Visit note: ring-fitting tool for an assembly research group

The group studies how small rubber rings can be fitted by machine. It builds its own stations, about 50 a year with those for partner labs, and takes them apart often. It needs a compact pneumatic tool for each: a four-jaw gripper joined to a short linear slide that pushes the ring off.

**Work**
- Now: carry an NBR O-ring 1.5 x 1 on one finger and push it off.
- Later, with four fingers on the same tool: spread an O-ring 3 x 1 over a 4 mm shaft.
- Jaws: 2 mm travel each, 21 N opening force per jaw. Payload at the fingertip 0.4 kg.
- Slide: 10 mm stroke, 20 N push, up to 500 mm/s.
- They will bolt force probes to the slide's moving part with M3 screws 20 mm apart. It must stand 540 N static, sideways, at its middle.
- A damaged finger must be changed on the station with hand tools.

**Air and signals**
- Filtered air, 5 bar working, 6 bar at most. The slide's casing must stand 8 bar.
- Valves, throttles and hoses are the host's. Hose fittings are M5 for the gripper and M3 for the slide.
- The host's 4 mm round switches must sense both movements.
- Clean, dry laboratory.

**Host plate** (seen from the front, from the gripper's axis, x right, z up)
- Two 3 mm dowels at (0, 0) and (-20, -15).
- Two M4 screws from behind at (-17.5, 13.5) and (-17.5, -6.5), reaching at most 8 mm into the tool.
- The plate ends at x = 5. Beyond it, the tool may reach 35 mm behind the plate's face.

**Limits**
- 70 mm wide, 55 mm high, 75 mm in front of the plate at full stroke.
- 0.5 kg.

# The design

**Getting a ring on, and off again**

The ring sets the scale. A 1.5 x 1 O-ring has a bore girth of 4.71 mm, so a finger needs a prong of slightly larger girth. Later, four such prongs must shut into a bundle that enters a 3 x 1 ring, then open round a 4 mm shaft. Each prong therefore stays in its own quarter. Its axis stands 0.8 mm from the gripper's when shut, and two flats keep it off its neighbours by 0.1 mm.

I make the ring seat 1.85 mm in diameter. With the flats its girth is 2.55 mm of arc plus 2.48 mm of flats and corner, 5.03 mm in all, which stretches the small ring 6.7%. Four shut prongs have a girth of π × 1.85 + 4 × 1.13 = 10.3 mm, against the larger ring's 9.4. A 30 degree cone leads the ring from the 1.2 mm tip onto the seat.

To push the ring off, a flat arm reaches from the slide across the gripper's face. Its four-lobed opening lets the prongs travel, with 0.2 mm at their sides. The teeth between the lobes end on a 4.3 mm hole that passes over the shaft. The small ring is stripped with the jaw open, when the end of the lobe lies behind it.

Where does the slide go? In line behind the gripper, its 67.5 mm housing and the gripper's 54 mm from rear face to prong tip make 121.5 mm in front of the plate, against 75 allowed. It has to lie alongside. I could also hold the arm still and move the gripper, but about 0.18 kg at 500 mm/s is 22 mJ, more than the 16 mJ a small M4 stop cushion takes, and the gripper's hoses would flex at every cycle. So the gripper is fixed and the arm moves. That carriage is about 0.1 kg and brings 13 mJ.

An L-shaped bracket joins everything. Its 9 mm plate takes the host's screws and the gripper, and its leg, 22 mm deep, takes the slide.

**Jaws that open with force**

One 20 mm piston drives all four jaws through a cam with sloping T-slots, which push the jaws open and pull them shut. At 5 bar it gives π/4 × 20² × 0.5 = 157 N, or 39 N per jaw. The slope is one of jaw travel to two of piston travel. With greased friction of 0.1, each jaw gets 39 / tan(26.6° + 5.7°) = 62 N.

The need is more than 21 N. The ring sits about 23 mm in front of the hook, while the body holds the jaw over only 6.8 mm. That makes two reactions of 70 N and 14 N of friction; the cam's axial push adds 4 N. The total is 39 N. A 45 degree slope would halve the piston's travel but give only 32 N. A 16 mm bore gives 40 N, which leaves hardly any margin. The piston travels 4.4 mm for 2.2 mm at the jaws; the last 0.2 mm covers play.

Cam and jaws are case-hardened 16MnCr5, and the jaws slide in the hard-anodised body. No grinding wheel reaches under the cam's lips, so lips and hooks are lapped together and the opening faces ground to suit. The price is that cam and jaws are a matched set.

The prong is the slender piece. With its flats the 2 mm shank has a section modulus of about 0.33 mm³, so 21 N at the ring gives 21 × 8.6 / 0.33 = 550 MPa. I choose 420 stainless, hardened to a spring temper of 46 HRC, which yields above 1000.

**A slide that doesn't bind**

An 8 mm piston gives 25 N at 5 bar, and I estimate 4 N of seal drag. The arm works 33 mm from the piston's axis. On a plain guide with 45 mm of overlap and friction of 0.1, that offset costs 2 × 0.1 × 20 × 33 / 45 = 3 N, which leaves 18 N. Hence balls: two bought strips of eleven 3 mm balls in ground raceways.

The probe load settles their size and the raceways' form. In flat-sided Vs, 540 N on one row at ball height puts 35 N on each contact, or 3400 MPa. At the table's middle with the table out, the load sits 8.5 mm off the rows' middle, and the end ball sees 4340. The probes sit on the table's top, 7.3 mm higher. That raises the worst contact, even for a load over the rows' middle, to (540 + 2 × 540 × 7.3 / 9) / √2 / 11 = 91 N, or 4700 MPa, and with the table out to at most 4700 × 4340 / 3400 = 6000. The usual static limit is 4200. So each raceway is ground as two arcs with a radius of 0.55 ball diameters, 1.65 mm. They spread the 35 N from a spot 0.14 mm across to one of 0.42 x 0.09 mm. The pressure falls to 0.14² / (0.42 × 0.09) = 0.52 of a V's, and the 6000 MPa to 3100. Balls of 2 mm at the same pitch would reach about 4100. Rail and table are case-hardened, with a relief slit at each raceway's root for the wheel.

Cylinder and guide are never perfectly parallel, so the rod must not be fixed rigidly to the yoke, the plate that carries the arm. A flanged bush is clamped to the rod, and the yoke floats on it with 0.2 mm to each side and 0.1 mm along. The bush's tube has only 3.9 mm² of section. Its M2.5 screw at 0.6 N m pulls about 1200 N, which is 308 MPa, so it is 42CrMo4 at 30 HRC. The rod's end face carries the same pull on 4.2 mm², or 284 MPa. 303 would yield there at 240, so the rod is 420, quenched and tempered to yield at 600.

Two adjustable cushioned stops, 15 mm apart, catch a 5 mm lug on the table.

**Making fifty**

Fifty a year doesn't pay for moulds or dies. Bracket, bodies, yoke, caps and pistons are 6061-T6, milled or turned, then anodised. The arm is milled from 303 plate and the rod turned from tempered 420 bar. The rod bush is brass, for the sliding rod. The face cover and the ball keepers are laser-cut 304. Milling asks for inside radii, such as 2.1 mm in the cam's cavity. Seals, circlips, ball strips, stops, magnets, dowels and screws are bought.

No hose or cable is fixed to the tool. The gripper has M5 ports on top and underneath; a further closing port, facing the slide, is plugged. The slide's two M3 ports sit together at its rear, and a long drilling feeds the rod side. Both pistons carry magnets, and 4.15 mm grooves take the switches. A notch in the bracket lets them into the gripper.

For assembly, a setting ring holds the jaws 4 mm out while the cam goes down over their hooks; then come the piston's bolt, rear cap and circlip. The guide is filled with balls before it goes on the housing. Gripper and slide are screwed to the bracket, and the arm goes on last, over the prong, with one screw and two centring sleeves. To change a finger, take off the arm, then the finger's one screw.

**What holds, and what doesn't**

- Ring 1.5 x 1: met by size, for rings bought to 1.5 ± 0.05. A loose lot must go up onto the 2 mm shank.
- Ring 3 x 1 over the shaft: to be tested with four fingers. Open, the ring's bore girth grows from 9.4 to 22.8 mm, a hard stretch for NBR: 142%, so the compound's elongation at break must be checked first.
- Jaws: travel met, 2.2 mm. Force met by calculation, 62 N available for 39.
- Payload: 0.4 kg weighs 3.9 N, or 130 MPa in the shank, so it is met at rest; fast moves are to be tested.
- Slide stroke: met, 10 mm. Speed: to be tested. The cushions suffice only if the host's throttles hold 500 mm/s and their back pressure balances the thrust, which would otherwise add 21 × 2.5 = 52 mJ. At that speed 3 mJ are left for the probes, or 24 g; heavier ones need a slower slide or larger cushions, so the buyer must state their mass.
- Push of 20 N: missed over the last 2.5 mm. Up to there 21 N isn't shown yet: it rests on the estimated 4 N of drag, which must be measured before release, as over 5 N would miss too. Then the cushion takes up to 13 N and leaves 8. The ring leaves the prong's tip by about 6 mm, so stripping has the full force. Returning, the slide needs 4.5 bar to press its cushion home. A question to the buyer: is 8 N enough at the end, with the ring already off? If not, or with too much drag, the slide needs a 10 mm piston and a larger housing before release: 39 N, less 13 for the cushion and about 5 for drag, leaves 21. That drag must be measured first, as more than 6 N would be too much. The model still has the 8 mm piston in the smaller housing.
- 540 N: met by calculation. For a probe on the table's top at its middle, with the table out, the worst contact sees 3100 of 4200 MPa. Two 3 mm dowels, 15.5 mm apart, locate the slide on the bracket. The front one takes 540 × 33.5 / 15.5 = 1170 N on 3 x 2.6 mm of aluminium, or 150 MPa, against a yield of about 275. Short centring sleeves like the arm's, 10 mm apart in the slide's row of threads, would take 540 × 28 / 10 = 1510 N on about 5 x 0.7 mm, or 430 MPa.
- Probe threads: met, three M3 at 20 mm.
- 8 bar: met. The cylinder's thinnest wall under pressure, 0.8 mm above the end cap's seat, sees 0.8 × 4.5 / 0.8 = 4.5 MPa. At 6 bar the gripper's 2 mm wall beside its pin hole sees 0.6 × 11 / 2 = 3.3 MPa. Both are far below the 275.
- Size: met. 63 of 70 mm wide, 48 of 55 high with the jaws open, 67 of 75 in front of the plate at full stroke, 28 of 35 behind it.
- Mass: met, about 0.4 of 0.5 kg.
- Host plate and fittings: met. Dowels and screws fit, with 9 mm of thread for 8, and the ports are M5 and M3. Switches: they fit; whether they trip is to be tested, the gripper's at an estimated 2 mT; if not, stronger magnets are needed.
- Finger change on the station: met, with 2 and 2.5 mm hex keys.
- Frequent dismantling: screws and circlips allow it, but the wear of the threads in aluminium must be tested before release; steel inserts would be the cure.
- Clean, dry laboratory: suits the greased bare steel.

One more weak spot remains. A prong snagged under full air bends: it can take the whole piston's thrust, and even one jaw's share, 62 N, gives 1600 MPa. The finger is the piece to sacrifice, if the buyer agrees; that is still open. If not, each finger needs an overload release, yet to be worked out. A pressure limit can't do it, as air for 21 N at all four jaws can put 84 N on one snagged prong.

design.py (build123d, millimetres) builds the pieces and their assembly, and ends with product, the parts list, where each made piece names the folder of its shop programs. Part 1 of 2:

FILE: design.py
"""Ring-fitting end effector: a four-jaw wedge gripper and a ball-guided mini slide on one bracket.

Each jaw takes a finger with a stepped prong. Shut, four prongs make one bundle that enters an O-ring 3 x 1; open, they spread it over a 4 mm shaft, and the slide's arm strips it off.
One finger is fitted. Alone, its prong carries an O-ring 1.5 x 1 on the middle step, and the arm strips that with the jaw open.
"""
import math
from typing import NamedTuple

from build123d import *


# ---------------------------------------------------------------- shop standards
PITCH = {2: 0.4, 2.5: 0.45, 3: 0.5, 4: 0.7, 5: 0.8}  # ISO metric coarse
CLEAR = {2: 2.4, 2.5: 2.9, 3: 3.4}  # ISO 273 medium
COUNTERBORE = {2: 4.2, 2.5: 5, 3: 6}
DRILL_POINT = 118
EDGE = 0.3  # broken edges and lead-ins
MOUTH = 0.2  # chamfer on tapped and reamed holes
PLAY = 0.06  # running fits, and anodised pilots and caps; taken off the inner piece
SEAT_PLAY = 0.04  # close fits of steel pieces
MATCH_PLAY = 0.015  # what is left where a piece is ground or milled to suit its mate
COAT, HARD_COAT = 0.01, 0.025  # plain and hard anodising close a hole or a slot by so much
SLEEVE_D, SLEEVE_BORE, SLEEVE_L, SLEEVE_SEAT = 5, 3.2, 2.4, 1.3  # centring sleeve 5 h7
SLEEVE_SEAT_D = SLEEVE_D + COAT  # a slip fit on the sleeve once anodised
DOWEL_D, DOWEL_L, DOWEL_HOLE, DOWEL_PRESS, DOWEL_SLIP = 3, 8, 5, 0.02, 0.05  # ISO 8734; tight in the bracket, free in the anodised gripper and slide
REAM_STOCK, REAM_ROOM = 0.2, 0.6  # a reamed hole is drilled so much smaller and deeper
GLAND_W = 1.3  # groove for a 1 mm O-ring cord
GLAND_DEPTH = 0.78  # a fifth of squeeze, with the play of the fit
SWITCH_D = 4.15  # C-slot for a 4 mm round switch, with room for the coat


class Thread(NamedTuple):
    """A tapped hole: nominal size, depth of thread, depth of the tap drill's full diameter."""
    d: float
    depth: float
    drilled: float
    point: float = DRILL_POINT
    fine: float = 0

    @property
    def pitch(self):
        return self.fine or PITCH[self.d]

    @property
    def core(self):
        return round(self.d - self.pitch, 2)


class Circlip(NamedTuple):
    """DIN 472 ring and its groove."""
    t: float
    groove: float
    slot: float
    lug: float
    back: float
    hole: float
    gap: float


# ---------------------------------------------------------------- bracket (origin: gripper's axis, on the front face)
AXIS_HEIGHT = 19
PLATE_LEFT, PLATE_HALF, PLATE_T = -23.5, 18.5, 9
LEG_IN, LEG_OUT, LEG_TOP, LEG_L, LEG_FILLET = 10.5, 19.5, 27.5, 22, 6
BRACKET_OUTLINE = [(PLATE_LEFT, -PLATE_HALF, EDGE), (LEG_OUT, -PLATE_HALF, EDGE), (LEG_OUT, LEG_TOP, EDGE), (LEG_IN, LEG_TOP, EDGE),
                   (LEG_IN, PLATE_HALF, LEG_FILLET), (PLATE_LEFT, PLATE_HALF, EDGE)]
HOST_HOLES = [(-17.5, 13.5), (-17.5, -6.5)]  # 2 x M4, 20 apart; the host's screws come from the rear and go 8 deep at most
HOST_THREAD = Thread(4, PLATE_T, PLATE_T)
HOST_DOWELS = [(0, 0), (-20, -15)]  # 2 x 3 H7 in the rear face, 25 apart, the first on the gripper's axis
PILOT_H = 1.6  # spigot in the gripper's rear recess; it reaches past the lead-in
NOTCH_HALF, NOTCH_TOP, NOTCH_R = 6.5, -13.5, 3.1  # lets the host's switches into the gripper's grooves and their leads out
NOTCH_OUTLINE = [(x, z, NOTCH_R) for x, z in ((-NOTCH_HALF, NOTCH_TOP), (-NOTCH_HALF, NOTCH_TOP - 2 * NOTCH_HALF), (NOTCH_HALF, NOTCH_TOP - 2 * NOTCH_HALF), (NOTCH_HALF, NOTCH_TOP))]
GRIPPER_SCREW_SEAT = 5  # plate left under the screw heads

# ---------------------------------------------------------------- gripper (origin: middle of the rear face, z forward, x along a jaw)
GRIPPER_TURN = 45
BODY_D, BODY_L, NOSE_D, NOSE_ANGLE = 36, 35, 30, 30
NOSE_L = (BODY_D - NOSE_D) / 2 * math.tan(math.radians(NOSE_ANGLE))
BORE_D, BORE_END = 20, 20
CAP_SEAT_D, CAP_SEAT_END = 22, 6
CAP_CLIP, CAP_CLIP_AT = Circlip(1, 23, 1.1, 4.2, 2.5, 2, 5.1), 1.8  # DIN 472 22 x 1
CAP_FACE = CAP_CLIP_AT + CAP_CLIP.slot
CAP_T = CAP_SEAT_END - CAP_FACE
CAP_LEAD_D, CAP_LEAD_ANGLE = 22.6, 20  # ISO 3601-2 lead-ins for the cap's O-ring, at the mouth and again behind the circlip's groove; tumbling rounds their edges
CAP_LEAD_L = (CAP_LEAD_D - CAP_SEAT_D) / 2 / math.tan(math.radians(CAP_LEAD_ANGLE))
STEM_D, STEM_SEAL_AT = 6, 21.5  # piston stem and the middle of its seal
CAVITY_FLOOR, CAVITY_REACH, CAVITY_HALF, CAVITY_R = 23, 11.2, 4.5, 2.1  # room for the cam
JAW_ANGLES = (0, 90, 180, 270)
SLOT_FLOOR, SLOT_W, SLOT_H, NECK_W = 27, 10, 5, 6
JAW_ROOT_R = 0.8  # blend between the jaw's neck and flange; the slot's lips are broken by as much
COVER_D, COVER_T, COVER_PLAY = 24, 0.5, 0.5
COVER_SLOT_W, COVER_SLOT_R = 6.8, 7
COVER_SCREW_R, COVER_SCREW_ANGLES, COVER_THREAD = 9.5, (45, 225), Thread(2, 4.5, 5.7)
FIXING_HOLES = [(-9, 12), (9, -12)]
FIXING_THREAD = Thread(3, 7, 9)  # from the rear
SCALLOP_W, SCALLOP_FLOOR = 6.5, 25.5
CLOCK_PIN = (4, 14)
SWITCH_R, SWITCH_L, SWITCH_ANGLES = 16.4, 24, (213, 237)  # two switch grooves
OPEN_PORT, SIDE_PORT = (19, 7), (-19, 19.2)  # angle, distance from the rear; M5 x 0.8
CLOSE_PORT = (180, SIDE_PORT[1])  # takes the hose, as the plugged side port faces the slide
SPOT_D, SPOT_FLOOR, PORT_THREAD, PORT_PASSAGE = 9, 17.3, Thread(5, 4.3, 5.5, 180), 1.5
PORTS = {OPEN_PORT: PORT_THREAD, SIDE_PORT: Thread(5, 5.2, 6.4, 180), CLOSE_PORT: PORT_THREAD}  # deeper for the flush plug
PASSAGE_DEPTH = SPOT_FLOOR - BORE_D / 2 + 0.3

JAW_STROKE, WEDGE_SLOPE = 2, 0.5  # jaw travel, and jaw travel for 1 mm of the piston
OVERTRAVEL = 0.2  # covers the play of hook, stem and slot, so that a prong under load still makes the whole stroke
JAW_SET = 0.7  # the jaws stand this far open
PISTON_STROKE, PISTON_SET = (JAW_STROKE + OVERTRAVEL) / WEDGE_SLOPE, JAW_SET / WEDGE_SLOPE
WEDGE_ANGLE = math.degrees(math.atan(WEDGE_SLOPE))
RADIAL = math.hypot(1, WEDGE_SLOPE)  # radial size of 1 mm square to the wedge

PISTON_L = BORE_END - CAP_SEAT_END - PISTON_STROKE
PISTON_D, PISTON_RELIEF_D, PISTON_BOSS_D, PISTON_BOSS_H = BORE_D - PLAY, 18.5, 11, 0.5
MAGNET_AT, MAGNET_W, MAGNET_ID, MAGNET_OD = 1.8, 2.5, 15, 19
PISTON_SEAL_AT, PISTON_SEAL_W, PISTON_SEAL_ROOT = 5.5, 2, 17.5
BOLT_RECESS_D, BOLT_RECESS_L, GASKET_OD, GASKET_ID, GASKET_T = 6.5, 4.8, 6, 3.5, 1

CAM_AT, CAM_L = 23.1, 6.8  # rear face with the jaws shut
CAM_REACH, CAM_HALF, CAM_TIP_R, CAM_ROOT_R, CAM_PILOT = 10, 4.2, 1, 2.1, 1
TEE_FLOOR, TEE_W, TEE_T, TEE_NECK, LIP_T = 3.5, 6, 1.6, 3.4, 1.5  # sloping T-slot; its floor at the cam's front
TRACK_W, TRACK_DEPTH = 3.3, 0.1  # ground track in that floor, which pushes the jaw open; the lips pull it shut
TEE_MOUTH = TEE_FLOOR + WEDGE_SLOPE * CAM_L + (TRACK_DEPTH + TEE_T) / 2 * RADIAL  # middle of the T-slot at the cam's rear, where the hook enters
TEE_MOUTH_W = (TEE_T - TRACK_DEPTH) * RADIAL
STEM_END = CAM_AT + CAM_PILOT - CAP_SEAT_END
CAM_THREAD = Thread(3, CAM_L - CAM_PILOT, CAM_L - CAM_PILOT)

JAW_SHUT, JAW_L, JAW_H = 7.5, 12, 11  # inner end when shut; the jaw's origin lies under that end
JAW_PLAY = MATCH_PLAY + HARD_COAT  # the flange is ground on all four faces to run with 0.015 in its anodised slot; the neck stands clear
JAW_SOLE, JAW_FLANGE_TOP, JAW_FLANGE_W, JAW_NECK_W = JAW_PLAY / 2, SLOT_H - JAW_PLAY / 2, SLOT_W - JAW_PLAY, NECK_W - 2 * PLAY
JAW_HOLES, JAW_THREAD = (2.5, 9.5), Thread(3, 4.5, 6)
KEY_AT, KEY_W, KEY_DEPTH = 6, 2, 2
HOOK_H, HOOK_W, HOOK_WEB_W, HOOK_PAD_W, HOOK_R = 4, 5.5, 3, 2.6, 2.1
# No wheel gets under the lips or behind the wings: they are lapped together, and track and pad are then ground to suit
HOOK_PLAY, HOOK_ROOM = 0.01, 0.22  # at the pad and at the wings' backs; at the faces that don't bear
HOOK_LEAD, HOOK_LEAD_L = 0.35, 0.7  # lead-in on both sides of the hook's tip
HOOK_FOOT = TEE_FLOOR + WEDGE_SLOPE * (CAM_AT + CAM_L - SLOT_FLOOR) - JAW_SHUT  # the T-slot's floor, at the jaw's sole
HOOK_FACE, WING_FACE, WING_BACK, JAW_HEEL = (HOOK_FOOT + off * RADIAL for off in (HOOK_PLAY, TRACK_DEPTH + HOOK_ROOM, TEE_T - HOOK_PLAY, TEE_T + LIP_T + HOOK_ROOM))

FINGER_W, FINGER_T, FINGER_END = 8, 5, 13.5  # origin: on the jaw's top, over its inner end
FINGER_GAP, FINGER_NOSE_R = 0.1, 0.2  # nose and prong keep within their own quarter, so that four fingers shut with this gap between them
FINGER_TIP = FINGER_GAP / math.sqrt(2) - JAW_SHUT
FINGER_SKIRT, FINGER_POCKET_END, FINGER_POCKET_R = 1.5, 12.7, 0.8
FINGER_KEY_L, FINGER_SCREW_SEAT = 2.8, 1.7
FINGER_PLAY = 0.05  # of the milled pocket over the jaw's ground neck, so that any finger goes on any jaw
PRONG_SHUT = 0.8  # from the gripper's axis to the prong's
PRONG_AT = PRONG_SHUT - JAW_SHUT
RING_SEAT_D = 1.85  # the middle step: with its two flats it holds an O-ring 1.5 x 1 stretched, and four of them an O-ring 3 x 1
RING_LEAD_ANGLE = 30  # cone from the tip, which stretches the ring onto that step
PRONG_STEPS = [(2, 12.6), (RING_SEAT_D, 14.6), (1.2, 16)]  # diameter, end; from the jaw's top
PRONG_ROOT_R, PRONG_STEP_R = 0.5, 0.2

# ---------------------------------------------------------------- slide (origin: front lower corner of the underside; x up from the underside, y rearward, z across)
SLIDE_AT = (LEG_OUT, -30.5, -6)
STROKE = 10
HOUSING_H, HOUSING_L, HOUSING_W = 19.7, 67.5, 35
RELIEF_H, RELIEF_FROM = 0.4, 23
SIDE_H, RIDGE_END, SIDE_END, PORT_END_H = 12.5, 50, 54.5, 9
BEVEL, LIP_H, LIP_W = 30, 16, 33.5
PORT_FACE, PORT_FACE_FROM = HOUSING_W - EDGE, 51  # the ports' face is skimmed, which leaves a step across the side
GROOVE_AT = (13.6, 32.9)  # the switch groove
ACCESSORY_AT, ACCESSORY_THREAD = (10.1, 31.6), Thread(2, 4, 5.2)
MOUNT_ROW, MOUNT_FIRST, MOUNT_PITCH, MOUNT_COUNT = 12, 4, 10, 5  # M3
MOUNT_HOLES = [(MOUNT_FIRST + k * MOUNT_PITCH, MOUNT_ROW) for k in range(MOUNT_COUNT)]
MOUNT_SCREWS = [MOUNT_HOLES[-1], (MOUNT_HOLES[-1][0], 18)]
MOUNT_DOWELS = [(34, 17), (49.5, 17)]  # far apart on the bracket's leg, as they take the probes' side load
MOUNT_THREAD = Thread(3, 6, 7)

CYLINDER_AT, CYLINDER_D, ROD_D = (7.2, 24.6), 8, 4
GLAND_D, BUSH_END, PLUG_SEAT_L = 9, 10, 4.3  # seats of the rod bush and the end cap
GLAND_CLIP, GLAND_CLIP_AT = Circlip(0.8, 9.4, 0.9, 2.5, 1.3, 1, 2.6), 0.6  # DIN 472 9 x 0.8
GLAND_FACE = GLAND_CLIP_AT + GLAND_CLIP.slot
GLAND_LEAD_ANGLE = 30  # lead-ins for the O-rings of bush and cap, from the groove's diameter: at the mouth and again behind the circlip's groove
GLAND_LEAD_L = (GLAND_CLIP.groove - GLAND_D) / 2 / math.tan(math.radians(GLAND_LEAD_ANGLE))
BUSH_L, END_CAP_L = BUSH_END - GLAND_FACE, PLUG_SEAT_L - GLAND_FACE
BUSH_SEAL_AT, ROD_SEAL_AT, ROD_SEAL_GROOVE = 6, 2.2, 5.7  # the sliding ring is squeezed by an eighth only
ENTRY_D, ENTRY_END, ENTRY_ANGLE = 8.5, 6.2, 30  # from the rear: a relief that keeps the piston's seals off the feed hole, then a cone into the bore
ENTRY_CONE_L = (ENTRY_D - CYLINDER_D) / 2 / math.tan(math.radians(ENTRY_ANGLE))
AIR_H, OUT_PORT, BACK_PORT, CROSS_AT = 6.2, 63, 55.5, 21  # two M3 x 0.5 ports, and the plugged cross drilling
AIR_THREAD = Thread(3, 3.7, 4.5)
GALLERY_AT, GALLERY_STEPS = (4.4, 31.4), [(2.8, 24), (2.5, 48)]  # air way to the rod side: diameter and depth from the rear
PLUG_PRESS = 0.03  # each ball has a reamed seat of its own size
PARTING_BALL, PARTING_AT, PARTING_SEAT = 3, 59.3, 10  # parts the two ports
END_BALL, END_BALL_AT, END_BALL_SEAT = 3.5, 65.7, 3.6  # shuts the gallery's end
GALLERY_SEATS = [(PARTING_BALL - PLUG_PRESS, PARTING_SEAT), (END_BALL - PLUG_PRESS, END_BALL_SEAT)]
CROSS_D, CROSS_DEPTH, CROSS_BALL, CROSS_SINK, CROSS_SEAT = 2.3, 7.5, 2.5, 1.2, 3
FEED_D, FEED_AT = 1.2, 62.4  # from the out port to the cap side

SLIDE_PISTON_AT, SLIDE_PISTON_D, SLIDE_PISTON_L = 34, 7.9, 14
PISTON_FLATS, PISTON_FLATS_L = 6, 2.5  # for a 6 mm spanner
CUP_ROOT, CUP_L, CUP_GROOVE_W, CUPS_AT = 4.8, 2.3, 2.7, (4.9, 8.6)  # two pneumatic U-cups, back to back, and the middles of their grooves
CUP_LIP, CUP_PRESS, CUP_HEEL = 0.4, 0.15, 1  # each lip's thickness and how far it is sprung; the solid back
SLIDE_MAGNET_D, SLIDE_MAGNET_T, SLIDE_MAGNET_SEAT = 6, 3, 6.15
SLIDE_PISTON_THREAD, ROD_THREAD = Thread(3, 6.8, 8), Thread(2.5, 6, 7.5)
ROD_STUD_L, ROD_RELIEF_D, ROD_RELIEF_L = 6, 2.3, 1
ROD_FLATS, ROD_FLATS_AT, ROD_FLATS_L, ROD_FLATS_R = 3.2, 8.4, 2.5, 1.5  # for a 3.2 mm spanner; they come out of the housing with the table, and stop short of the seal
# The rod's screw clamps a flanged bush to the rod, and the yoke lies free between flange and screw head, so that the rod can't bind against the guide
FLOAT_D, FLOAT_BORE, FLOAT_FLANGE_D, FLOAT_FLANGE_T = 3.5, 2.7, 5.5, 0.8
FLOAT_SIDE, FLOAT_END = 0.2, 0.1  # the bush's play to each side, and along the rod
FLOAT_HOLE, FLOAT_SEAT_D, FLOAT_SEAT = FLOAT_D + 2 * FLOAT_SIDE, 6.2, FLOAT_FLANGE_T + FLOAT_END  # in the yoke

GUIDE_AT, BED_H, BED_W = 10, 10, 19.9  # middle of the guide; the bed it stands on
RAIL_W, RAIL_FOOT, RAIL_TOP, RAIL_FROM, RAIL_TO = 8, 9, 16, 2, 57
RAIL_SCREWS, RAIL_THREAD, RAIL_SCREW_SEAT = (9, 29, 49), Thread(2, 4.3, 5.5), 13.8
RAIL_END, RAIL_END_THREAD = (12.5, GUIDE_AT), Thread(2, 3.6, 4.4)
# On the table's top, with the table out, the rated 540 N gives at most 3100 MPa at the last ball, against a static limit of 4200; the arm's work gives a tenth of that load
BALL_D, BALL_H, BALL_COUNT, BALL_PITCH, BALL_GAP = 3, 12.7, 11, 4, 1  # the rail's raceways are ground to suit the table, for a light preload
BALL_ROW = RAIL_W / 2 + BALL_GAP / 2
RACE_R, RACE_TOUCH = 0.55 * BALL_D, BALL_D / 2 + 0.001  # each raceway has two arcs, which touch a ball at 45 degrees; the drawn micron goes when the rail is ground to suit
RACE_SHIFT = (RACE_R - RACE_TOUCH) / math.sqrt(2)  # of an arc's centre from the ball's, in height and sideways
RACE_ROOT = math.sqrt(RACE_R ** 2 - RACE_SHIFT ** 2) - RACE_SHIFT  # from a ball's centre to the root, where the two arcs meet
RACE_RELIEF_W, RACE_RELIEF = 0.6, RACE_ROOT + 0.2  # slit at each root for the grinding wheel, and its reach from the ball's centre
RACE_LEAD_D, RACE_LEAD_ANGLE = 3.8, 60  # cone at the rear end of each raceway, where the balls go in
CAGE_AT, CAGE_L, CAGE_H, CAGE_T = (RAIL_FROM + RAIL_TO) / 2, BALL_COUNT * BALL_PITCH, 4.4, 0.6
CAGE_RIB_W, CAGE_RIB_T, CAGE_POCKET = 1.4, 2, 3.1  # the rib's lips close over each ball from both sides
TABLE_W, TABLE_FOOT, TABLE_ROOF, TABLE_TOP = 19, 10.4, 16.4, 20
CHANNEL_W, ROOT_R = RAIL_W + 2 * BALL_GAP, 0.5  # the inside corners are rounded for the quench
TABLE_SCREW_H, TABLE_SCREW_SPAN, TABLE_THREAD = 16.5, 14, Thread(2.5, 6, 7.5)
TABLE_SCREWS = [(TABLE_SCREW_H, GUIDE_AT + side * TABLE_SCREW_SPAN / 2) for side in (-1, 1)]
TOOL_HOLES, TOOL_THREAD = (0, 20, 40), Thread(3, TABLE_TOP - TABLE_ROOF, TABLE_TOP - TABLE_ROOF)
KEEPER_T, KEEPER_PLAY, KEEPER_R = 1, 0.4, 0.5  # plates that keep the cages in
LUG_FROM, LUG_L, LUG_REACH, LUG_FOOT, LUG_R = 32, 5, 26.5, 12.8, 2.1
STOP_AT, STOP_D, STOP_PITCH, STOP_L, STOP_SETTING = (14.7, 23.6), 4, 0.5, 18, 5  # each stop can be set 5 mm in and still be clamped
# A cushion takes 16 mJ over its stroke, and the carriage brings 13 at 500 mm/s; then 13 N, less than the piston gives either way, holds the lug on the stop's steel face
BUFFER_D, BUFFER_STROKE, BUFFER_L = 2.4, 2.5, 5.5  # the cushion's plunger; the elastomer that brakes and returns it is inside the bought unit
FRONT_STOP, REAR_STOP = LUG_FROM - STROKE, LUG_FROM + LUG_L  # the steel faces, at full stroke
STOP_NOSE = 1.5  # each stop stands so far into the pocket, whose corners then clear the lug's rounded roots
POCKET_FROM, POCKET_TO, POCKET_W, POCKET_FLOOR, POCKET_R = FRONT_STOP - STOP_NOSE, REAR_STOP + STOP_NOSE, 27, 12.3, 1.6
# At every setting the front stop's socket lies in an open trough, 19 mm behind the yoke: a 2 mm key goes in by its short arm, or by its ball end at 18 degrees over the yoke
TROUGH_END, TROUGH_FLOOR = FRONT_STOP - STOP_L + STOP_SETTING, 12.6
STOP_THREADS = [Thread(STOP_D, length, length, fine=STOP_PITCH) for length in (POCKET_FROM - TROUGH_END, RIDGE_END - POCKET_TO)]
CLAMP_D, CLAMP_L, CLAMP_BACK = 2.5, 3, 10  # each bears on its stop's solid part, behind the buffer
CLAMPS = (FRONT_STOP - CLAMP_BACK, REAR_STOP + CLAMP_BACK)

YOKE_GAP, YOKE_T, YOKE_FOOT, YOKE_TOP, YOKE_W, YOKE_SIDE_H, YOKE_CORNER = 5, 8, 1, 19.7, 34.7, 15.4, 0.7
YOKE_SCREW_SEAT, YOKE_DOWEL_L = 5, 12
YOKE_DOWELS = [(BALL_H, GUIDE_AT + side * (BALL_ROW - MATCH_PLAY / 2)) for side in (-1, 1)]  # two dowels lie in the table's ground raceways and locate the yoke
YOKE_OUTLINE = [(YOKE_FOOT, 0, YOKE_CORNER), (YOKE_TOP, 0, EDGE), (YOKE_TOP, YOKE_W - (YOKE_TOP - YOKE_SIDE_H) / math.tan(math.radians(BEVEL)), 2),
                (YOKE_SIDE_H, YOKE_W, EDGE), (YOKE_FOOT, YOKE_W, YOKE_CORNER)]
ARM_HOLES, ARM_THREAD = [(8.5, 8), (8.5, 18)], Thread(3, YOKE_T, YOKE_T)

# ---------------------------------------------------------------- stripper arm (origin: gripper's axis, on its rear face, z forward)
ARM_T, ARM_HALF, ARM_ROOT_IN, ARM_ROOT_OUT, ARM_ROOT_TOP, ARM_FILLET = 4.8, 6, 20.2, 39, 16, 3
ARM_OUTLINE = [(-ARM_HALF, -ARM_HALF, ARM_HALF), (ARM_ROOT_OUT, -ARM_HALF, EDGE), (ARM_ROOT_OUT, ARM_ROOT_TOP, EDGE), (ARM_ROOT_IN, ARM_ROOT_TOP, EDGE),
               (ARM_ROOT_IN, ARM_HALF, ARM_FILLET), (-ARM_HALF, ARM_HALF, ARM_HALF)]
ARM_SCREWS = [(SLIDE_AT[0] + h, SLIDE_AT[2] + w) for h, w in ARM_HOLES]
SINK_D, SUNK_HEAD_D = 6.6, 6  # DIN 7991 M3
LOBE_NECK, LOBE_NECK_END, LOBE_W, LOBE_REACH, LOBE_R, LOBE_TOOTH_R = 2.4, 2.6, 3.2, 4.2, 0.8, 0.3  # 0.2 clear of a prong at its sides, and at its back when open
SHAFT_HOLE = 4.3  # between the opening's teeth, which pass over the 4 mm shaft that takes the ring

UP = (Align.CENTER, Align.CENTER, Align.MIN)


# ---------------------------------------------------------------- features that many pieces share
def profile(points):
    """A face through (x, y) corners; a third number rounds that corner."""
    with BuildSketch() as flat:
        with BuildLine():
            radii = [p[2] if len(p) > 2 else 0 for p in points]
            corners = [Vector(*p[:2]) for p in points]
            ends = []
            for k, (corner, r) in enumerate(zip(corners, radii)):
                back, on = (corners[k - 1] - corner).normalized(), (corners[(k + 1) % len(corners)] - corner).normalized()
                cut = r / math.tan(math.radians(back.get_angle(on)) / 2)
                ends.append((corner + back * cut, corner + on * cut))
                if r:
                    TangentArc(*ends[-1], tangent=-back)
            for (_, start), (end, _) in zip(ends, ends[1:] + ends[:1]):
                if (end - start).length > 1e-6:
                    Line(start, end)
        make_face()
    return flat.sketch


def cross(reach, half, tip_r, root_r):
    """Corners of a four-armed cross."""
    arm = [(reach, -half, tip_r), (reach, half, tip_r), (half, half, root_r)]
    return [(*turned(x, y, a), r) for a in JAW_ANGLES for x, y, r in arm]


def turned(x, y, angle):
    c, s = math.cos(math.radians(angle)), math.sin(math.radians(angle))
    return x * c - y * s, x * s + y * c


def round_body(points):
    """A solid turned about z from (diameter, z) corners."""
    with BuildPart() as body:
        with BuildSketch(Plane.XZ):
            Polygon(*[(d / 2, z) for d, z in points], align=None)
        revolve(axis=Axis.Z)
    return body.part


def drilling(d, depth, mouth=0.0):
    """A drilled hole below z = 0, with the drill's point."""
    point = d / 2 / math.tan(math.radians(DRILL_POINT / 2))
    top = [(d + 2 * mouth, 0), (d, -mouth)] if mouth else [(d, 0)]
    return round_body([(0, 0), *top, (d, -depth), (0, -depth - point)])


def tapping(thread, mouth=MOUTH):
    """A tapped hole below z = 0; a blind one ends in its tap drill."""
    top = [(thread.d + 2 * mouth, 0), (thread.d, -mouth)] if mouth else [(thread.d, 0)]
    if thread.drilled == thread.depth:
        return round_body([(0, 0), *top, (thread.d, -thread.depth), (0, -thread.depth)])
    point = thread.core / 2 / math.tan(math.radians(thread.point / 2))
    return round_body([(0, 0), *top, (thread.d, -thread.depth), (thread.core, -thread.depth), (thread.core, -thread.drilled), (0, -thread.drilled - point)])


def reamer_pilot(d):
    """The stock drill that goes before a reamer."""
    return round((d - REAM_STOCK) * 20) / 20


def dowel_hole(d):
    """A blind reamed hole below z = 0."""
    pilot, deep = reamer_pilot(d), DOWEL_HOLE + REAM_ROOM
    point = pilot / 2 / math.tan(math.radians(DRILL_POINT / 2))
    return round_body([(0, 0), (d + 2 * MOUTH, 0), (d, -MOUTH), (d, -DOWEL_HOLE), (pilot, -DOWEL_HOLE), (pilot, -deep), (0, -deep - point)])


def recess(d, depth, mouth=0.0):
    """A flat-bottomed seat below z = 0."""
    top = [(d + 2 * mouth, 0), (d, -mouth)] if mouth else [(d, 0)]
    return round_body([(0, 0), *top, (d, -depth), (0, -depth)])


def cone(d, angle):
    """A countersink below z = 0, down to its point."""
    return round_body([(0, 0), (d, 0), (0, -d / 2 / math.tan(math.radians(angle / 2)))])


def cut(tool, normal, points):
    """Sinks a hole at each point of a face that looks along normal."""
    with Locations(*[Plane(origin=p, z_dir=normal) for p in points]):
        add(tool, mode=Mode.SUBTRACT)


def block(x0, x1, y0, y1, z0, z1, mode=Mode.ADD):
    with Locations((x0, y0, z0)):
        Box(x1 - x0, y1 - y0, z1 - z0, align=Align.MIN, mode=mode)


def across(y):
    """The slide's cross-section at y, drawn in x and z; it is extruded forward."""
    return Plane.XZ.offset(-y)


def gland(outer, root, middle, width=GLAND_W):
    """The four corners of an O-ring groove, with z rising."""
    return [(outer, middle - width / 2), (root, middle - width / 2), (root, middle + width / 2), (outer, middle + width / 2)]


def on_bracket(x, y):
    """A point of the gripper's rear face, on the bracket's front."""
    x, z = turned(x, y, GRIPPER_TURN)
    return x, 0, z


def on_leg(along, side):
    """A point of the slide's underside, on the bracket's leg."""
    return LEG_OUT, SLIDE_AT[1] + along, SLIDE_AT[2] + side


# ---------------------------------------------------------------- bracket and arm
def make_bracket():
    with BuildPart() as bracket:
        extrude(Plane.XZ * profile(BRACKET_OUTLINE), amount=PLATE_T, dir=(0, 1, 0))
        with BuildSketch(Plane.XZ):
            with Locations(((LEG_IN + LEG_OUT) / 2, (LEG_TOP - PLATE_HALF) / 2)):
                RectangleRounded(LEG_OUT - LEG_IN, LEG_TOP + PLATE_HALF, EDGE)
        extrude(amount=-LEG_L)
        chamfer(bracket.faces().sort_by(Axis.Y)[0].edges(), MOUTH)
        with BuildSketch(Plane.XZ):
            Circle((CAP_SEAT_D - PLAY) / 2)
        extrude(amount=PILOT_H)
        chamfer(bracket.faces().sort_by(Axis.Y)[0].edges(), EDGE)
        extrude(Plane.XZ * profile(NOTCH_OUTLINE), amount=PLATE_T, dir=(0, 1, 0), mode=Mode.SUBTRACT)
        cut(tapping(HOST_THREAD, 0), (0, -1, 0), [(x, 0, z) for x, z in HOST_HOLES])
        cut(dowel_hole(DOWEL_D - DOWEL_PRESS), (0, -1, 0), [on_bracket(*CLOCK_PIN)])
        cut(dowel_hole(DOWEL_D + COAT), (0, 1, 0), [(x, PLATE_T, z) for x, z in HOST_DOWELS])
        fixings = [on_bracket(*p) for p in FIXING_HOLES]
        cut(recess(CLEAR[3], LEG_L), (0, -1, 0), fixings)
        cut(recess(COUNTERBORE[3], LEG_L - GRIPPER_SCREW_SEAT), (0, 1, 0), [(x, LEG_L, z) for x, _, z in fixings])
        cut(recess(CLEAR[3], LEG_OUT - LEG_IN), (1, 0, 0), [on_leg(*p) for p in MOUNT_SCREWS])
        cut(dowel_hole(DOWEL_D - DOWEL_PRESS), (1, 0, 0), [on_leg(*p) for p in MOUNT_DOWELS])
    return bracket.part


def lobes():
    """The opening for the prongs: a slot along each jaw's path, with two ears at its end."""
    neck, ear = LOBE_NECK / 2, LOBE_W / 2
    side = [(LOBE_REACH, ear, LOBE_R), (LOBE_NECK_END + ear - neck, ear, LOBE_R), (LOBE_NECK_END, neck, LOBE_TOOTH_R)]
    lobe = [*[(x, -y, r) for x, y, r in side[::-1]], *side, (neck, neck, LOBE_TOOTH_R)]
    return [(*turned(x, y, a + GRIPPER_TURN), r) for a in JAW_ANGLES for x, y, r in lobe]


def make_stripper_arm():
    with BuildPart() as arm:
        extrude(profile(ARM_OUTLINE), amount=ARM_T, dir=(0, 0, 1))
        chamfer(arm.faces().filter_by(Plane.XY).edges(), MOUTH)
        extrude(profile(lobes()), amount=ARM_T, dir=(0, 0, 1), mode=Mode.SUBTRACT)
        Hole(SHAFT_HOLE / 2)
        with Locations(*[(x, y, ARM_T) for x, y in ARM_SCREWS]):
            CounterSinkHole(CLEAR[3] / 2, SINK_D / 2, counter_sink_angle=90)
        cut(recess(SLEEVE_D, SLEEVE_SEAT, MOUTH), (0, 0, -1), [(x, y, 0) for x, y in ARM_SCREWS])
    return arm.part


# ---------------------------------------------------------------- gripper
def body_outside():
    return [(BODY_D - 2 * EDGE, 0), (BODY_D, EDGE), (BODY_D, BODY_L - NOSE_L), (NOSE_D, BODY_L)]


def cap_lead(start):
    """A cone that leads the cap's O-ring into its seat."""
    return [(CAP_LEAD_D, start), (CAP_SEAT_D, start + CAP_LEAD_L)]


def body_bore():
    """From the rear: the cap's seat, then the cylinder."""
    return [*cap_lead(0), (CAP_SEAT_D, CAP_SEAT_END), (BORE_D + 0.6, CAP_SEAT_END), (BORE_D, CAP_SEAT_END + 0.8), (BORE_D, BORE_END)]


def port_place(port, radius=SPOT_FLOOR):
    angle, z = port
    return (*turned(radius, 0, angle), z), (*turned(1, 0, angle), 0)


def jaw_slot():
    """The T-slot, across it and along z."""
    lip = SLOT_FLOOR + SLOT_H
    half = [(SLOT_W / 2, SLOT_FLOOR), (SLOT_W / 2, lip), (NECK_W / 2 + JAW_ROOT_R, lip), (NECK_W / 2, lip + JAW_ROOT_R), (NECK_W / 2, BODY_L)]
    return [*half, *[(-x, z) for x, z in half[::-1]]]


def make_gripper_body():
    with BuildPart() as body:
        add(round_body([*body_outside(), (COVER_D, BODY_L), (COVER_D, BODY_L - COVER_T), (STEM_D, BODY_L - COVER_T),
                        *gland(STEM_D, STEM_D + 2 * GLAND_DEPTH, STEM_SEAL_AT)[::-1], (STEM_D, BORE_END), *body_bore()[::-1]]))
        with Locations((0, 0, CAP_CLIP_AT)):
            Cylinder(CAP_CLIP.groove / 2, CAP_CLIP.slot, align=UP, mode=Mode.SUBTRACT)
        add(round_body([(0, CAP_FACE), *cap_lead(CAP_FACE), (0, CAP_FACE + CAP_LEAD_L)]), mode=Mode.SUBTRACT)
        extrude(Plane.XY.offset(CAVITY_FLOOR) * profile(cross(CAVITY_REACH, CAVITY_HALF, CAVITY_R, CAVITY_R)), amount=BODY_L, dir=(0, 0, 1), mode=Mode.SUBTRACT)
        for side in (Plane.XZ, Plane.YZ):
            extrude(side * profile(jaw_slot()), amount=BODY_D, both=True, mode=Mode.SUBTRACT)
        with BuildSketch(Plane.XY.offset(SCALLOP_FLOOR)):
            for x, y in FIXING_HOLES:
                SlotCenterPoint((1.5 * x, 1.5 * y), (x, y), SCALLOP_W)
        extrude(amount=BODY_L, mode=Mode.SUBTRACT)
        cut(drilling(CLEAR[3], SCALLOP_FLOOR - FIXING_THREAD.drilled), (0, 0, 1), [(x, y, SCALLOP_FLOOR) for x, y in FIXING_HOLES])
        cut(tapping(FIXING_THREAD), (0, 0, -1), [(x, y, 0) for x, y in FIXING_HOLES])
        cut(dowel_hole(DOWEL_D + DOWEL_SLIP), (0, 0, -1), [(*CLOCK_PIN, 0)])
        cut(drilling(SWITCH_D, SWITCH_L), (0, 0, -1), [(*turned(SWITCH_R, 0, a), 0) for a in SWITCH_ANGLES])
        cut(tapping(COVER_THREAD, 0), (0, 0, 1), [(*turned(COVER_SCREW_R, 0, a), BODY_L - COVER_T) for a in COVER_SCREW_ANGLES])
        for port, thread in PORTS.items():
            floor, out = port_place(port)
            cut(recess(SPOT_D, 1), out, [port_place(port, SPOT_FLOOR + 1)[0]])
            cut(tapping(thread), out, [floor])
            cut(drilling(PORT_PASSAGE, PASSAGE_DEPTH), out, [floor])
    return body.part


def piston_outside():
    """From the rear, without the two grooves."""
    front = PISTON_L - PISTON_BOSS_H
    return [(PISTON_BOSS_D, 0), (PISTON_BOSS_D, PISTON_BOSS_H), (PISTON_RELIEF_D, PISTON_BOSS_H), (PISTON_RELIEF_D, MAGNET_AT + MAGNET_W), (PISTON_D, MAGNET_AT + MAGNET_W),
            (PISTON_D, front - 0.7), (PISTON_RELIEF_D, front), (PISTON_BOSS_D, front), (PISTON_BOSS_D, PISTON_L),
            (STEM_D - PLAY, PISTON_L), (STEM_D - PLAY, STEM_END - 0.5), (STEM_D - PLAY - 0.4, STEM_END)]


def make_gripper_piston():
    with BuildPart() as piston:
        add(round_body([(0, 0), *piston_outside(), (0, STEM_END)]))
        add(round_body(gland(BORE_D, MAGNET_ID, MAGNET_AT + MAGNET_W / 2, MAGNET_W)), mode=Mode.SUBTRACT)
        add(round_body(gland(BORE_D, PISTON_SEAL_ROOT, PISTON_SEAL_AT + PISTON_SEAL_W / 2, PISTON_SEAL_W)), mode=Mode.SUBTRACT)
        with Locations(Plane(origin=(0, 0, 0), z_dir=(0, 0, -1))):
            CounterBoreHole(CLEAR[3] / 2, BOLT_RECESS_D / 2, BOLT_RECESS_L)
    return piston.part


def plug_outside(seat, length):
    """A cap or bush for that seat, with a lead-in at z = 0."""
    d = seat - PLAY
    return [(d - MOUTH, 0), (d, EDGE), (d, length)]


def make_rear_cap():
    with BuildPart() as cap:
        add(round_body([(0, 0), *plug_outside(CAP_SEAT_D, CAP_T), (0, CAP_T)]))
        add(round_body(gland(CAP_SEAT_D, CAP_SEAT_D - 2 * GLAND_DEPTH, CAP_T / 2)), mode=Mode.SUBTRACT)
    return cap.part


def wedge_plane(angle):
    """The floor of one T-slot at the cam's front: x runs down the slope, z stands off the floor."""
    return Plane(origin=(*turned(TEE_FLOOR, 0, angle), CAM_L), x_dir=(*turned(WEDGE_SLOPE, 0, angle), -1), z_dir=(*turned(1, 0, angle), WEDGE_SLOPE))


def make_wedge_cam():
    with BuildPart() as cam:
        extrude(profile(cross(CAM_REACH, CAM_HALF, CAM_TIP_R, CAM_ROOT_R)), amount=CAM_L, dir=(0, 0, 1))
        for angle in JAW_ANGLES:
            with Locations(wedge_plane(angle)):
                Box(4 * CAM_L, TRACK_W, TEE_T, align=UP, mode=Mode.SUBTRACT)
            with Locations(wedge_plane(angle).offset(TRACK_DEPTH)):
                Box(4 * CAM_L, TEE_W, TEE_T - TRACK_DEPTH, align=UP, mode=Mode.SUBTRACT)
                Box(4 * CAM_L, TEE_NECK, TEE_T + LIP_T, align=UP, mode=Mode.SUBTRACT)
            with Locations(wedge_plane(angle).offset(TEE_T + LIP_T)):
                Box(4 * CAM_L, 2 * CAM_REACH, CAM_L, align=UP, mode=Mode.SUBTRACT)
        with BuildSketch():
            with PolarLocations(TEE_MOUTH, len(JAW_ANGLES)):
                SlotOverall(TEE_W + 2 * EDGE, TEE_MOUTH_W + 2 * EDGE, rotation=90)
        extrude(amount=TEE_MOUTH_W / 2, taper=45, mode=Mode.SUBTRACT)
        cut(tapping(CAM_THREAD, 0), (0, 0, 1), [(0, 0, CAM_L)])
        cut(recess(STEM_D, CAM_PILOT, EDGE), (0, 0, -1), [(0, 0, 0)])
    return cam.part


def sloped(x, z):
    """A point at height z on the wedge line that meets the jaw's sole at x."""
    return x - WEDGE_SLOPE * z, z


def hook_tip(side, way):
    """Where one of the hook's sloping sides turns into its lead-in, and where that ends."""
    return [sloped(side, HOOK_H - HOOK_LEAD_L), sloped(side + way * HOOK_LEAD, HOOK_H)]


def flange_lead():
    """The lead-in on the flange's top, drawn out through the blend."""
    reach = JAW_ROOT_R + EDGE
    return [(-EDGE, JAW_FLANGE_TOP - 2 * EDGE), (reach + EDGE, JAW_FLANGE_TOP + reach)]


def make_jaw():
    sole, side, neck = JAW_SOLE, JAW_FLANGE_W / 2, JAW_NECK_W / 2
    half = [(side, sole), (side, JAW_FLANGE_TOP), (neck, JAW_FLANGE_TOP, JAW_ROOT_R), (neck, JAW_H)]
    wing = [sloped(WING_FACE, HOOK_H), sloped(WING_FACE, sole), sloped(WING_BACK, sole), *hook_tip(WING_BACK, -1)]
    pad = [sloped(HOOK_FACE, sole), *hook_tip(HOOK_FACE, 1), wing[-1], wing[1]]
    web = [wing[1], (JAW_HEEL, sole), (JAW_HEEL, JAW_H), (0, JAW_H), (0, HOOK_H, HOOK_R), wing[0]]
    with BuildPart() as jaw:
        extrude(Plane.YZ * profile([*half, *[(-y, *rest) for y, *rest in half[::-1]]]), amount=JAW_L, dir=(1, 0, 0))
        chamfer([edge for edge in jaw.edges().filter_by(Axis.Z) if abs(edge.center().Y) > NECK_W / 2], EDGE)
        low, high = flange_lead()
        for way in (-1, 1):
            extrude(Plane.XZ.offset(way * neck) * profile([low, high, (low[0], high[1])]), amount=side, dir=(0, -way, 0), mode=Mode.SUBTRACT)
        extrude(Plane.XZ * profile([(0, 0), (JAW_HEEL, 0), (0, JAW_HEEL / WEDGE_SLOPE)]), amount=JAW_FLANGE_W, both=True, mode=Mode.SUBTRACT)
        for outline, width in ((web, HOOK_WEB_W), (wing, HOOK_W), (pad, HOOK_PAD_W)):
            extrude(Plane.XZ * profile(outline), amount=width / 2, both=True)
        block(KEY_AT - KEY_W / 2, KEY_AT + KEY_W / 2, -NECK_W, NECK_W, JAW_H - KEY_DEPTH, JAW_H, Mode.SUBTRACT)
        cut(tapping(JAW_THREAD, 0), (0, 0, 1), [(x, 0, JAW_H) for x in JAW_HOLES])
    return jaw.part


def make_face_cover():
    with BuildPart() as cover:
        with BuildSketch():
            Circle((COVER_D - COVER_PLAY) / 2)
            with PolarLocations(COVER_SLOT_R, len(JAW_ANGLES)):
                Rectangle(COVER_D, COVER_SLOT_W, align=(Align.MIN, Align.CENTER), mode=Mode.SUBTRACT)
            with Locations(*[turned(COVER_SCREW_R, 0, a) for a in COVER_SCREW_ANGLES]):
                Circle(CLEAR[2] / 2, mode=Mode.SUBTRACT)
        extrude(amount=COVER_T)
    return cover.part


def finger_outline():
    """A bar with a 90 degree nose."""
    half = FINGER_W / 2
    return [(FINGER_TIP, 0, FINGER_NOSE_R), (FINGER_TIP + half, -half), (FINGER_END, -half), (FINGER_END, half), (FINGER_TIP + half, half)]


def finger_pocket():
    half, start = (JAW_NECK_W + FINGER_PLAY) / 2, FINGER_TIP - FINGER_W / 2
    return [(start, -half), (FINGER_POCKET_END, -half, FINGER_POCKET_R), (FINGER_POCKET_END, half, FINGER_POCKET_R), (start, half)]


def finger_key():
    half = (KEY_W - SEAT_PLAY) / 2
    return [(KEY_AT - half, -FINGER_KEY_L / 2), (KEY_AT + half, -FINGER_KEY_L / 2), (KEY_AT + half, FINGER_KEY_L / 2), (KEY_AT - half, FINGER_KEY_L / 2)]


def ring_lead():
    """Radius and height at the wide and the narrow end of the prong's cone."""
    (middle, end), (tip, _) = [(d / 2, end) for d, end in PRONG_STEPS[1:]]
    length = (middle - tip) / math.tan(math.radians(RING_LEAD_ANGLE))
    return (middle, end - length / 2), (tip, end + length / 2)


def prong_section():
    """Radius and height about the prong's own axis, with a blend at the root and under each step."""
    (shank, shank_end), (middle, _), (tip, tip_end) = [(d / 2, end) for d, end in PRONG_STEPS]
    wide, narrow = ring_lead()
    sweep = math.acos(1 - (shank - middle) / PRONG_STEP_R)  # the shank's shoulder is narrower than its blend, which runs out at the rim
    shoulder = [(shank, shank_end + PRONG_STEP_R * (1 - math.sin(sweep))), (middle, shank_end + PRONG_STEP_R * (1 - math.tan(sweep / 2)), PRONG_STEP_R)]
    return [(0, 0), (2 * shank, 0), (2 * shank, FINGER_T), (shank, FINGER_T, PRONG_ROOT_R), *shoulder, wide,
            (*narrow, PRONG_STEP_R), (tip, tip_end - MOUTH), (tip - MOUTH, tip_end), (0, tip_end)]


def make_finger():
    outline = Plane.XY.offset(-FINGER_SKIRT) * profile(finger_outline())
    with BuildPart() as finger:
        revolve(Pos(PRONG_AT, 0, 0) * (Plane.XZ * profile(prong_section())), axis=Axis((PRONG_AT, 0, 0), (0, 0, 1)))
        extrude(outline, amount=FINGER_SKIRT + PRONG_STEPS[-1][1], dir=(0, 0, 1), mode=Mode.INTERSECT)
        extrude(outline, amount=FINGER_SKIRT + FINGER_T, dir=(0, 0, 1))
        extrude(profile(finger_pocket()), amount=FINGER_SKIRT, dir=(0, 0, -1), mode=Mode.SUBTRACT)
        extrude(profile(finger_key()), amount=FINGER_SKIRT, dir=(0, 0, -1))
        with Locations(*[(x, 0, FINGER_T) for x in JAW_HOLES]):
            CounterBoreHole(CLEAR[3] / 2, COUNTERBORE[3] / 2, FINGER_T - FINGER_SCREW_SEAT)
    return finger.part


# ---------------------------------------------------------------- slide
def bevel_plane(h, w):
    """The housing's sloping face through (h, w); its z looks outward."""
    return Plane(origin=(h, 0, w), x_dir=(0, 1, 0), z_dir=(math.cos(math.radians(BEVEL)), 0, math.sin(math.radians(BEVEL))))


def stop_pocket():
    """In y and z; it opens toward the table."""
    return [(POCKET_FROM, BED_W - 2 * POCKET_R), (POCKET_TO, BED_W - 2 * POCKET_R), (POCKET_TO, POCKET_W, POCKET_R), (POCKET_FROM, POCKET_W, POCKET_R)]


def stop_trough():
    """In y and z; it opens toward the table and the yoke."""
    start = -3 * POCKET_R
    return [(start, BED_W - 2 * POCKET_R), (TROUGH_END, BED_W - 2 * POCKET_R), (TROUGH_END, POCKET_W, POCKET_R), (start, POCKET_W)]

def make_slide_housing():
    (bore_h, bore_w), (stop_h, stop_w) = CYLINDER_AT, STOP_AT
    front, rear, side, under, top = (0, -1, 0), (0, 1, 0), (0, 0, 1), (-1, 0, 0), (1, 0, 0)
    with BuildPart() as housing:
        section = [(0, 0), (BED_H, 0), (BED_H, GUIDE_AT - RAIL_W / 2), (RAIL_FOOT, GUIDE_AT - RAIL_W / 2), (RAIL_FOOT, GUIDE_AT + RAIL_W / 2), (BED_H, GUIDE_AT + RAIL_W / 2),
                   (BED_H, BED_W), (HOUSING_H, BED_W), (HOUSING_H, LIP_W), (SIDE_H, LIP_W), (SIDE_H, HOUSING_W), (RELIEF_H + EDGE, HOUSING_W), (RELIEF_H, HOUSING_W - EDGE),
                   (RELIEF_H, RELIEF_FROM), (0, RELIEF_FROM)]
        extrude(Plane.XZ * profile(section), amount=HOUSING_L, dir=(0, 1, 0))
        block(SIDE_H, HOUSING_H, RIDGE_END, HOUSING_L, 0, HOUSING_W, Mode.SUBTRACT)
        with Locations(bevel_plane(LIP_H, LIP_W)):
            Box(2 * HOUSING_L, HOUSING_W, HOUSING_H, align=UP, mode=Mode.SUBTRACT)
        with Locations(Pos(0, SIDE_END, 0) * bevel_plane(PORT_END_H, HOUSING_W).location):
            Box(HOUSING_L, HOUSING_W, HOUSING_H, align=(Align.MIN, Align.CENTER, Align.MIN), mode=Mode.SUBTRACT)
        block(0, HOUSING_H, PORT_FACE_FROM, HOUSING_L, PORT_FACE, HOUSING_W, Mode.SUBTRACT)
        for floor, outline in ((POCKET_FLOOR, stop_pocket()), (TROUGH_FLOOR, stop_trough())):
            extrude(Plane.YZ.offset(floor) * profile(outline), amount=HOUSING_H, dir=top, mode=Mode.SUBTRACT)
        cut(recess(SWITCH_D, SIDE_END), front, [(GROOVE_AT[0], 0, GROOVE_AT[1])])
        cut(tapping(ACCESSORY_THREAD, EDGE), front, [(ACCESSORY_AT[0], 0, ACCESSORY_AT[1])])
        # cylinder, with a seat and a circlip groove at each end
        cut(recess(CYLINDER_D, HOUSING_L), front, [(bore_h, 0, bore_w)])
        for way, y, seat in ((front, 0, BUSH_END), (rear, HOUSING_L, PLUG_SEAT_L)):
            cut(recess(GLAND_D, seat), way, [(bore_h, y, bore_w)])
            cut(recess(GLAND_CLIP.groove, GLAND_CLIP.slot), way, [(bore_h, y - way[1] * GLAND_CLIP_AT, bore_w)])
            for depth in (0, GLAND_FACE):
                cut(cone(GLAND_CLIP.groove, 2 * GLAND_LEAD_ANGLE), way, [(bore_h, y - way[1] * depth, bore_w)])
        cut(round_body([(0, 0), (ENTRY_D, 0), (ENTRY_D, -ENTRY_END), (CYLINDER_D, -ENTRY_END - ENTRY_CONE_L), (0, -ENTRY_END - ENTRY_CONE_L)]), rear, [(bore_h, HOUSING_L, bore_w)])
        # air ways
        for hole in [*(drilling(*step) for step in GALLERY_STEPS), *(recess(*seat) for seat in GALLERY_SEATS)]:
            cut(hole, rear, [(GALLERY_AT[0], HOUSING_L, GALLERY_AT[1])])
        cut(tapping(AIR_THREAD), side, [(AIR_H, y, PORT_FACE) for y in (OUT_PORT, BACK_PORT)])
        cut(drilling(FEED_D, CROSS_DEPTH), side, [(AIR_H, FEED_AT, HOUSING_W)])
        for hole in (drilling(CROSS_D, CROSS_DEPTH), recess(CROSS_BALL - PLUG_PRESS, CROSS_SEAT, MOUTH)):
            cut(hole, side, [(AIR_H, CROSS_AT, HOUSING_W)])
        # stops and their clamps
        for thread, way, y in zip(STOP_THREADS, (front, rear), (TROUGH_END, RIDGE_END)):
            cut(tapping(thread, 0), way, [(stop_h, y, stop_w)])
        cut(tapping(Thread(CLAMP_D, HOUSING_H - stop_h, HOUSING_H - stop_h), 0), top, [(HOUSING_H, y, stop_w) for y in CLAMPS])
        # fixings
        cut(tapping(RAIL_THREAD, 0), top, [(RAIL_FOOT, y, GUIDE_AT) for y in RAIL_SCREWS])
        cut(tapping(MOUNT_THREAD, 0), under, [(0, y, w) for y, w in MOUNT_HOLES + MOUNT_SCREWS[1:]])
        cut(dowel_hole(DOWEL_D + DOWEL_SLIP), under, [(0, y, w) for y, w in MOUNT_DOWELS])
    return housing.part


RACES = [(BALL_H, GUIDE_AT + side * BALL_ROW) for side in (-1, 1)]


def raceways():
    """The two ways that the ball rows need, half in the rail and half in the table; four arcs surround each row."""
    with BuildSketch() as ways:
        for h, w in RACES:
            with BuildLine():
                for angle in range(0, 360, 90):
                    arc = [turned(r, 0, angle + a) for r, a in ((RACE_ROOT, 0), (RACE_TOUCH, 45), (RACE_ROOT, 90))]
                    ThreePointArc(*[(h + x, w + y) for x, y in arc])
            make_face()
        with Locations(*RACES):
            Rectangle(RACE_RELIEF_W, 2 * RACE_RELIEF)
    return ways.sketch


def make_guide_rail():
    half = (RAIL_W - SEAT_PLAY) / 2
    with BuildPart() as rail:
        block(RAIL_FOOT, RAIL_TOP, RAIL_FROM, RAIL_TO, GUIDE_AT - half, GUIDE_AT + half)
        extrude(across(RAIL_TO) * raceways(), amount=RAIL_TO - RAIL_FROM, dir=(0, -1, 0), mode=Mode.SUBTRACT)
        cut(cone(RACE_LEAD_D, RACE_LEAD_ANGLE), (0, 1, 0), [(h, RAIL_TO, w) for h, w in RACES])
        with Locations(*[Plane(origin=(RAIL_TOP, y, GUIDE_AT), z_dir=(1, 0, 0)) for y in RAIL_SCREWS]):
            CounterBoreHole(CLEAR[2] / 2, COUNTERBORE[2] / 2, RAIL_TOP - RAIL_SCREW_SEAT)
        cut(tapping(RAIL_END_THREAD, 0), (0, -1, 0), [(RAIL_END[0], RAIL_FROM, RAIL_END[1])])
    return rail.part


def table_outline():
    """In y and z, with the stop lug."""
    near, far = GUIDE_AT - TABLE_W / 2, GUIDE_AT + TABLE_W / 2
    return [(-YOKE_GAP, near), (RAIL_TO, near), (RAIL_TO, far), (LUG_FROM + LUG_L, far, LUG_R), (LUG_FROM + LUG_L, LUG_REACH), (LUG_FROM, LUG_REACH), (LUG_FROM, far, LUG_R), (-YOKE_GAP, far)]


def make_table():
    edge, near, far = GUIDE_AT + TABLE_W / 2, GUIDE_AT - CHANNEL_W / 2, GUIDE_AT + CHANNEL_W / 2
    under_lug = profile([(TABLE_FOOT, edge), (LUG_FOOT, edge, ROOT_R), (LUG_FOOT, LUG_REACH), (TABLE_FOOT, LUG_REACH)])
    channel = profile([(TABLE_FOOT, near), (TABLE_ROOF, near, ROOT_R), (TABLE_ROOF, far, ROOT_R), (TABLE_FOOT, far)])
    with BuildPart() as table:
        extrude(Plane.YZ.offset(TABLE_FOOT) * profile(table_outline()), amount=TABLE_TOP - TABLE_FOOT, dir=(1, 0, 0))
        chamfer(table.faces().sort_by(Axis.X)[-1].edges(), EDGE)
        for section in (under_lug, channel, raceways()):
            extrude(across(RAIL_TO) * section, amount=RAIL_TO + YOKE_GAP, dir=(0, -1, 0), mode=Mode.SUBTRACT)
        cut(cone(RACE_LEAD_D, RACE_LEAD_ANGLE), (0, 1, 0), [(h, RAIL_TO, w) for h, w in RACES])
        cut(recess(COUNTERBORE[2], TABLE_TOP - TABLE_ROOF), (1, 0, 0), [(TABLE_TOP, y, GUIDE_AT) for y in RAIL_SCREWS])  # for the driver
        cut(tapping(TOOL_THREAD), (1, 0, 0), [(TABLE_TOP, y, GUIDE_AT) for y in TOOL_HOLES])
        for way, y in ((-1, -YOKE_GAP), (1, RAIL_TO)):
            cut(tapping(TABLE_THREAD, 0), (0, way, 0), [(h, y, w) for h, w in TABLE_SCREWS])
    return table.part


def make_rail_keeper():
    """Its screw is the origin; its ears stand in the way of both cages."""
    low, high, half = BED_H + KEEPER_PLAY - RAIL_END[0], RAIL_TOP - RAIL_END[0], CHANNEL_W / 2 - KEEPER_PLAY
    with BuildPart() as keeper:
        extrude(profile([(low, -half, KEEPER_R), (high, -half, KEEPER_R), (high, half, KEEPER_R), (low, half, KEEPER_R)]), amount=KEEPER_T, dir=(0, 0, 1))
        Hole(CLEAR[2] / 2)
    return keeper.part


def make_table_keeper():
    near, far, half = GUIDE_AT - TABLE_W / 2, GUIDE_AT + TABLE_W / 2, RAIL_W / 2 + KEEPER_PLAY
    with BuildPart() as keeper:
        extrude(profile([(TABLE_FOOT, near, KEEPER_R), (TABLE_TOP, near, KEEPER_R), (TABLE_TOP, far, KEEPER_R), (TABLE_FOOT, far, KEEPER_R), (TABLE_FOOT, GUIDE_AT + half),
                         (TABLE_ROOF, GUIDE_AT + half, EDGE), (TABLE_ROOF, GUIDE_AT - half, EDGE), (TABLE_FOOT, GUIDE_AT - half)]), amount=KEEPER_T, dir=(0, 0, 1))
        with Locations(*TABLE_SCREWS):
            Hole(CLEAR[2.5] / 2)
    return keeper.part


def make_yoke():
    """Its rear face is y = 0."""
    with BuildPart() as yoke:
        extrude(Plane.XZ * profile(YOKE_OUTLINE), amount=YOKE_T, dir=(0, -1, 0))
        chamfer(yoke.faces().sort_by(Axis.Y)[0].edges(), MOUTH)
        cut(recess(DOWEL_D - DOWEL_PRESS, YOKE_T, MOUTH), (0, -1, 0), [(h, -YOKE_T, w) for h, w in YOKE_DOWELS])
        with Locations(*[Plane(origin=(h, -YOKE_T, w), z_dir=(0, -1, 0)) for h, w in [CYLINDER_AT, *TABLE_SCREWS]]):
            CounterBoreHole(CLEAR[2.5] / 2, COUNTERBORE[2.5] / 2, YOKE_T - YOKE_SCREW_SEAT, YOKE_T)
        for hole in (recess(FLOAT_HOLE, YOKE_T), recess(FLOAT_SEAT_D, FLOAT_SEAT)):
            cut(hole, (0, 1, 0), [(CYLINDER_AT[0], 0, CYLINDER_AT[1])])
        cut(tapping(ARM_THREAD, 0), (0, -1, 0), [(h, -YOKE_T, w) for h, w in ARM_HOLES])
        cut(recess(SLEEVE_SEAT_D, SLEEVE_SEAT, MOUTH), (0, -1, 0), [(h, -YOKE_T, w) for h, w in ARM_HOLES])
    return yoke.part


def floating_bush_outside():
    """From the flange's rear face, which lies on the rod."""
    return [(FLOAT_FLANGE_D, 0), (FLOAT_FLANGE_D, FLOAT_FLANGE_T), (FLOAT_D, FLOAT_FLANGE_T), (FLOAT_D, YOKE_SCREW_SEAT)]


def make_floating_bush():
    with BuildPart() as bush:
        add(round_body([(0, 0), *floating_bush_outside(), (0, YOKE_SCREW_SEAT)]))
        Hole(FLOAT_BORE / 2)
    return bush.part


ROD_L = YOKE_GAP + SLIDE_PISTON_AT


def rod_lead():
    """The taper that leads the rod through its seal."""
    return [(ROD_D - SEAT_PLAY - 2 * MOUTH, 0), (ROD_D - SEAT_PLAY, 3 * MOUTH)]


def rod_flat(side):
    """In x and z: what the cutter takes from one side."""
    near, far, start, end = side * ROD_FLATS / 2, side * ROD_D, ROD_FLATS_AT - ROD_FLATS_R, ROD_FLATS_AT + ROD_FLATS_L + ROD_FLATS_R
    return [(far, start), (near, start, ROD_FLATS_R), (near, end, ROD_FLATS_R), (far, end)]
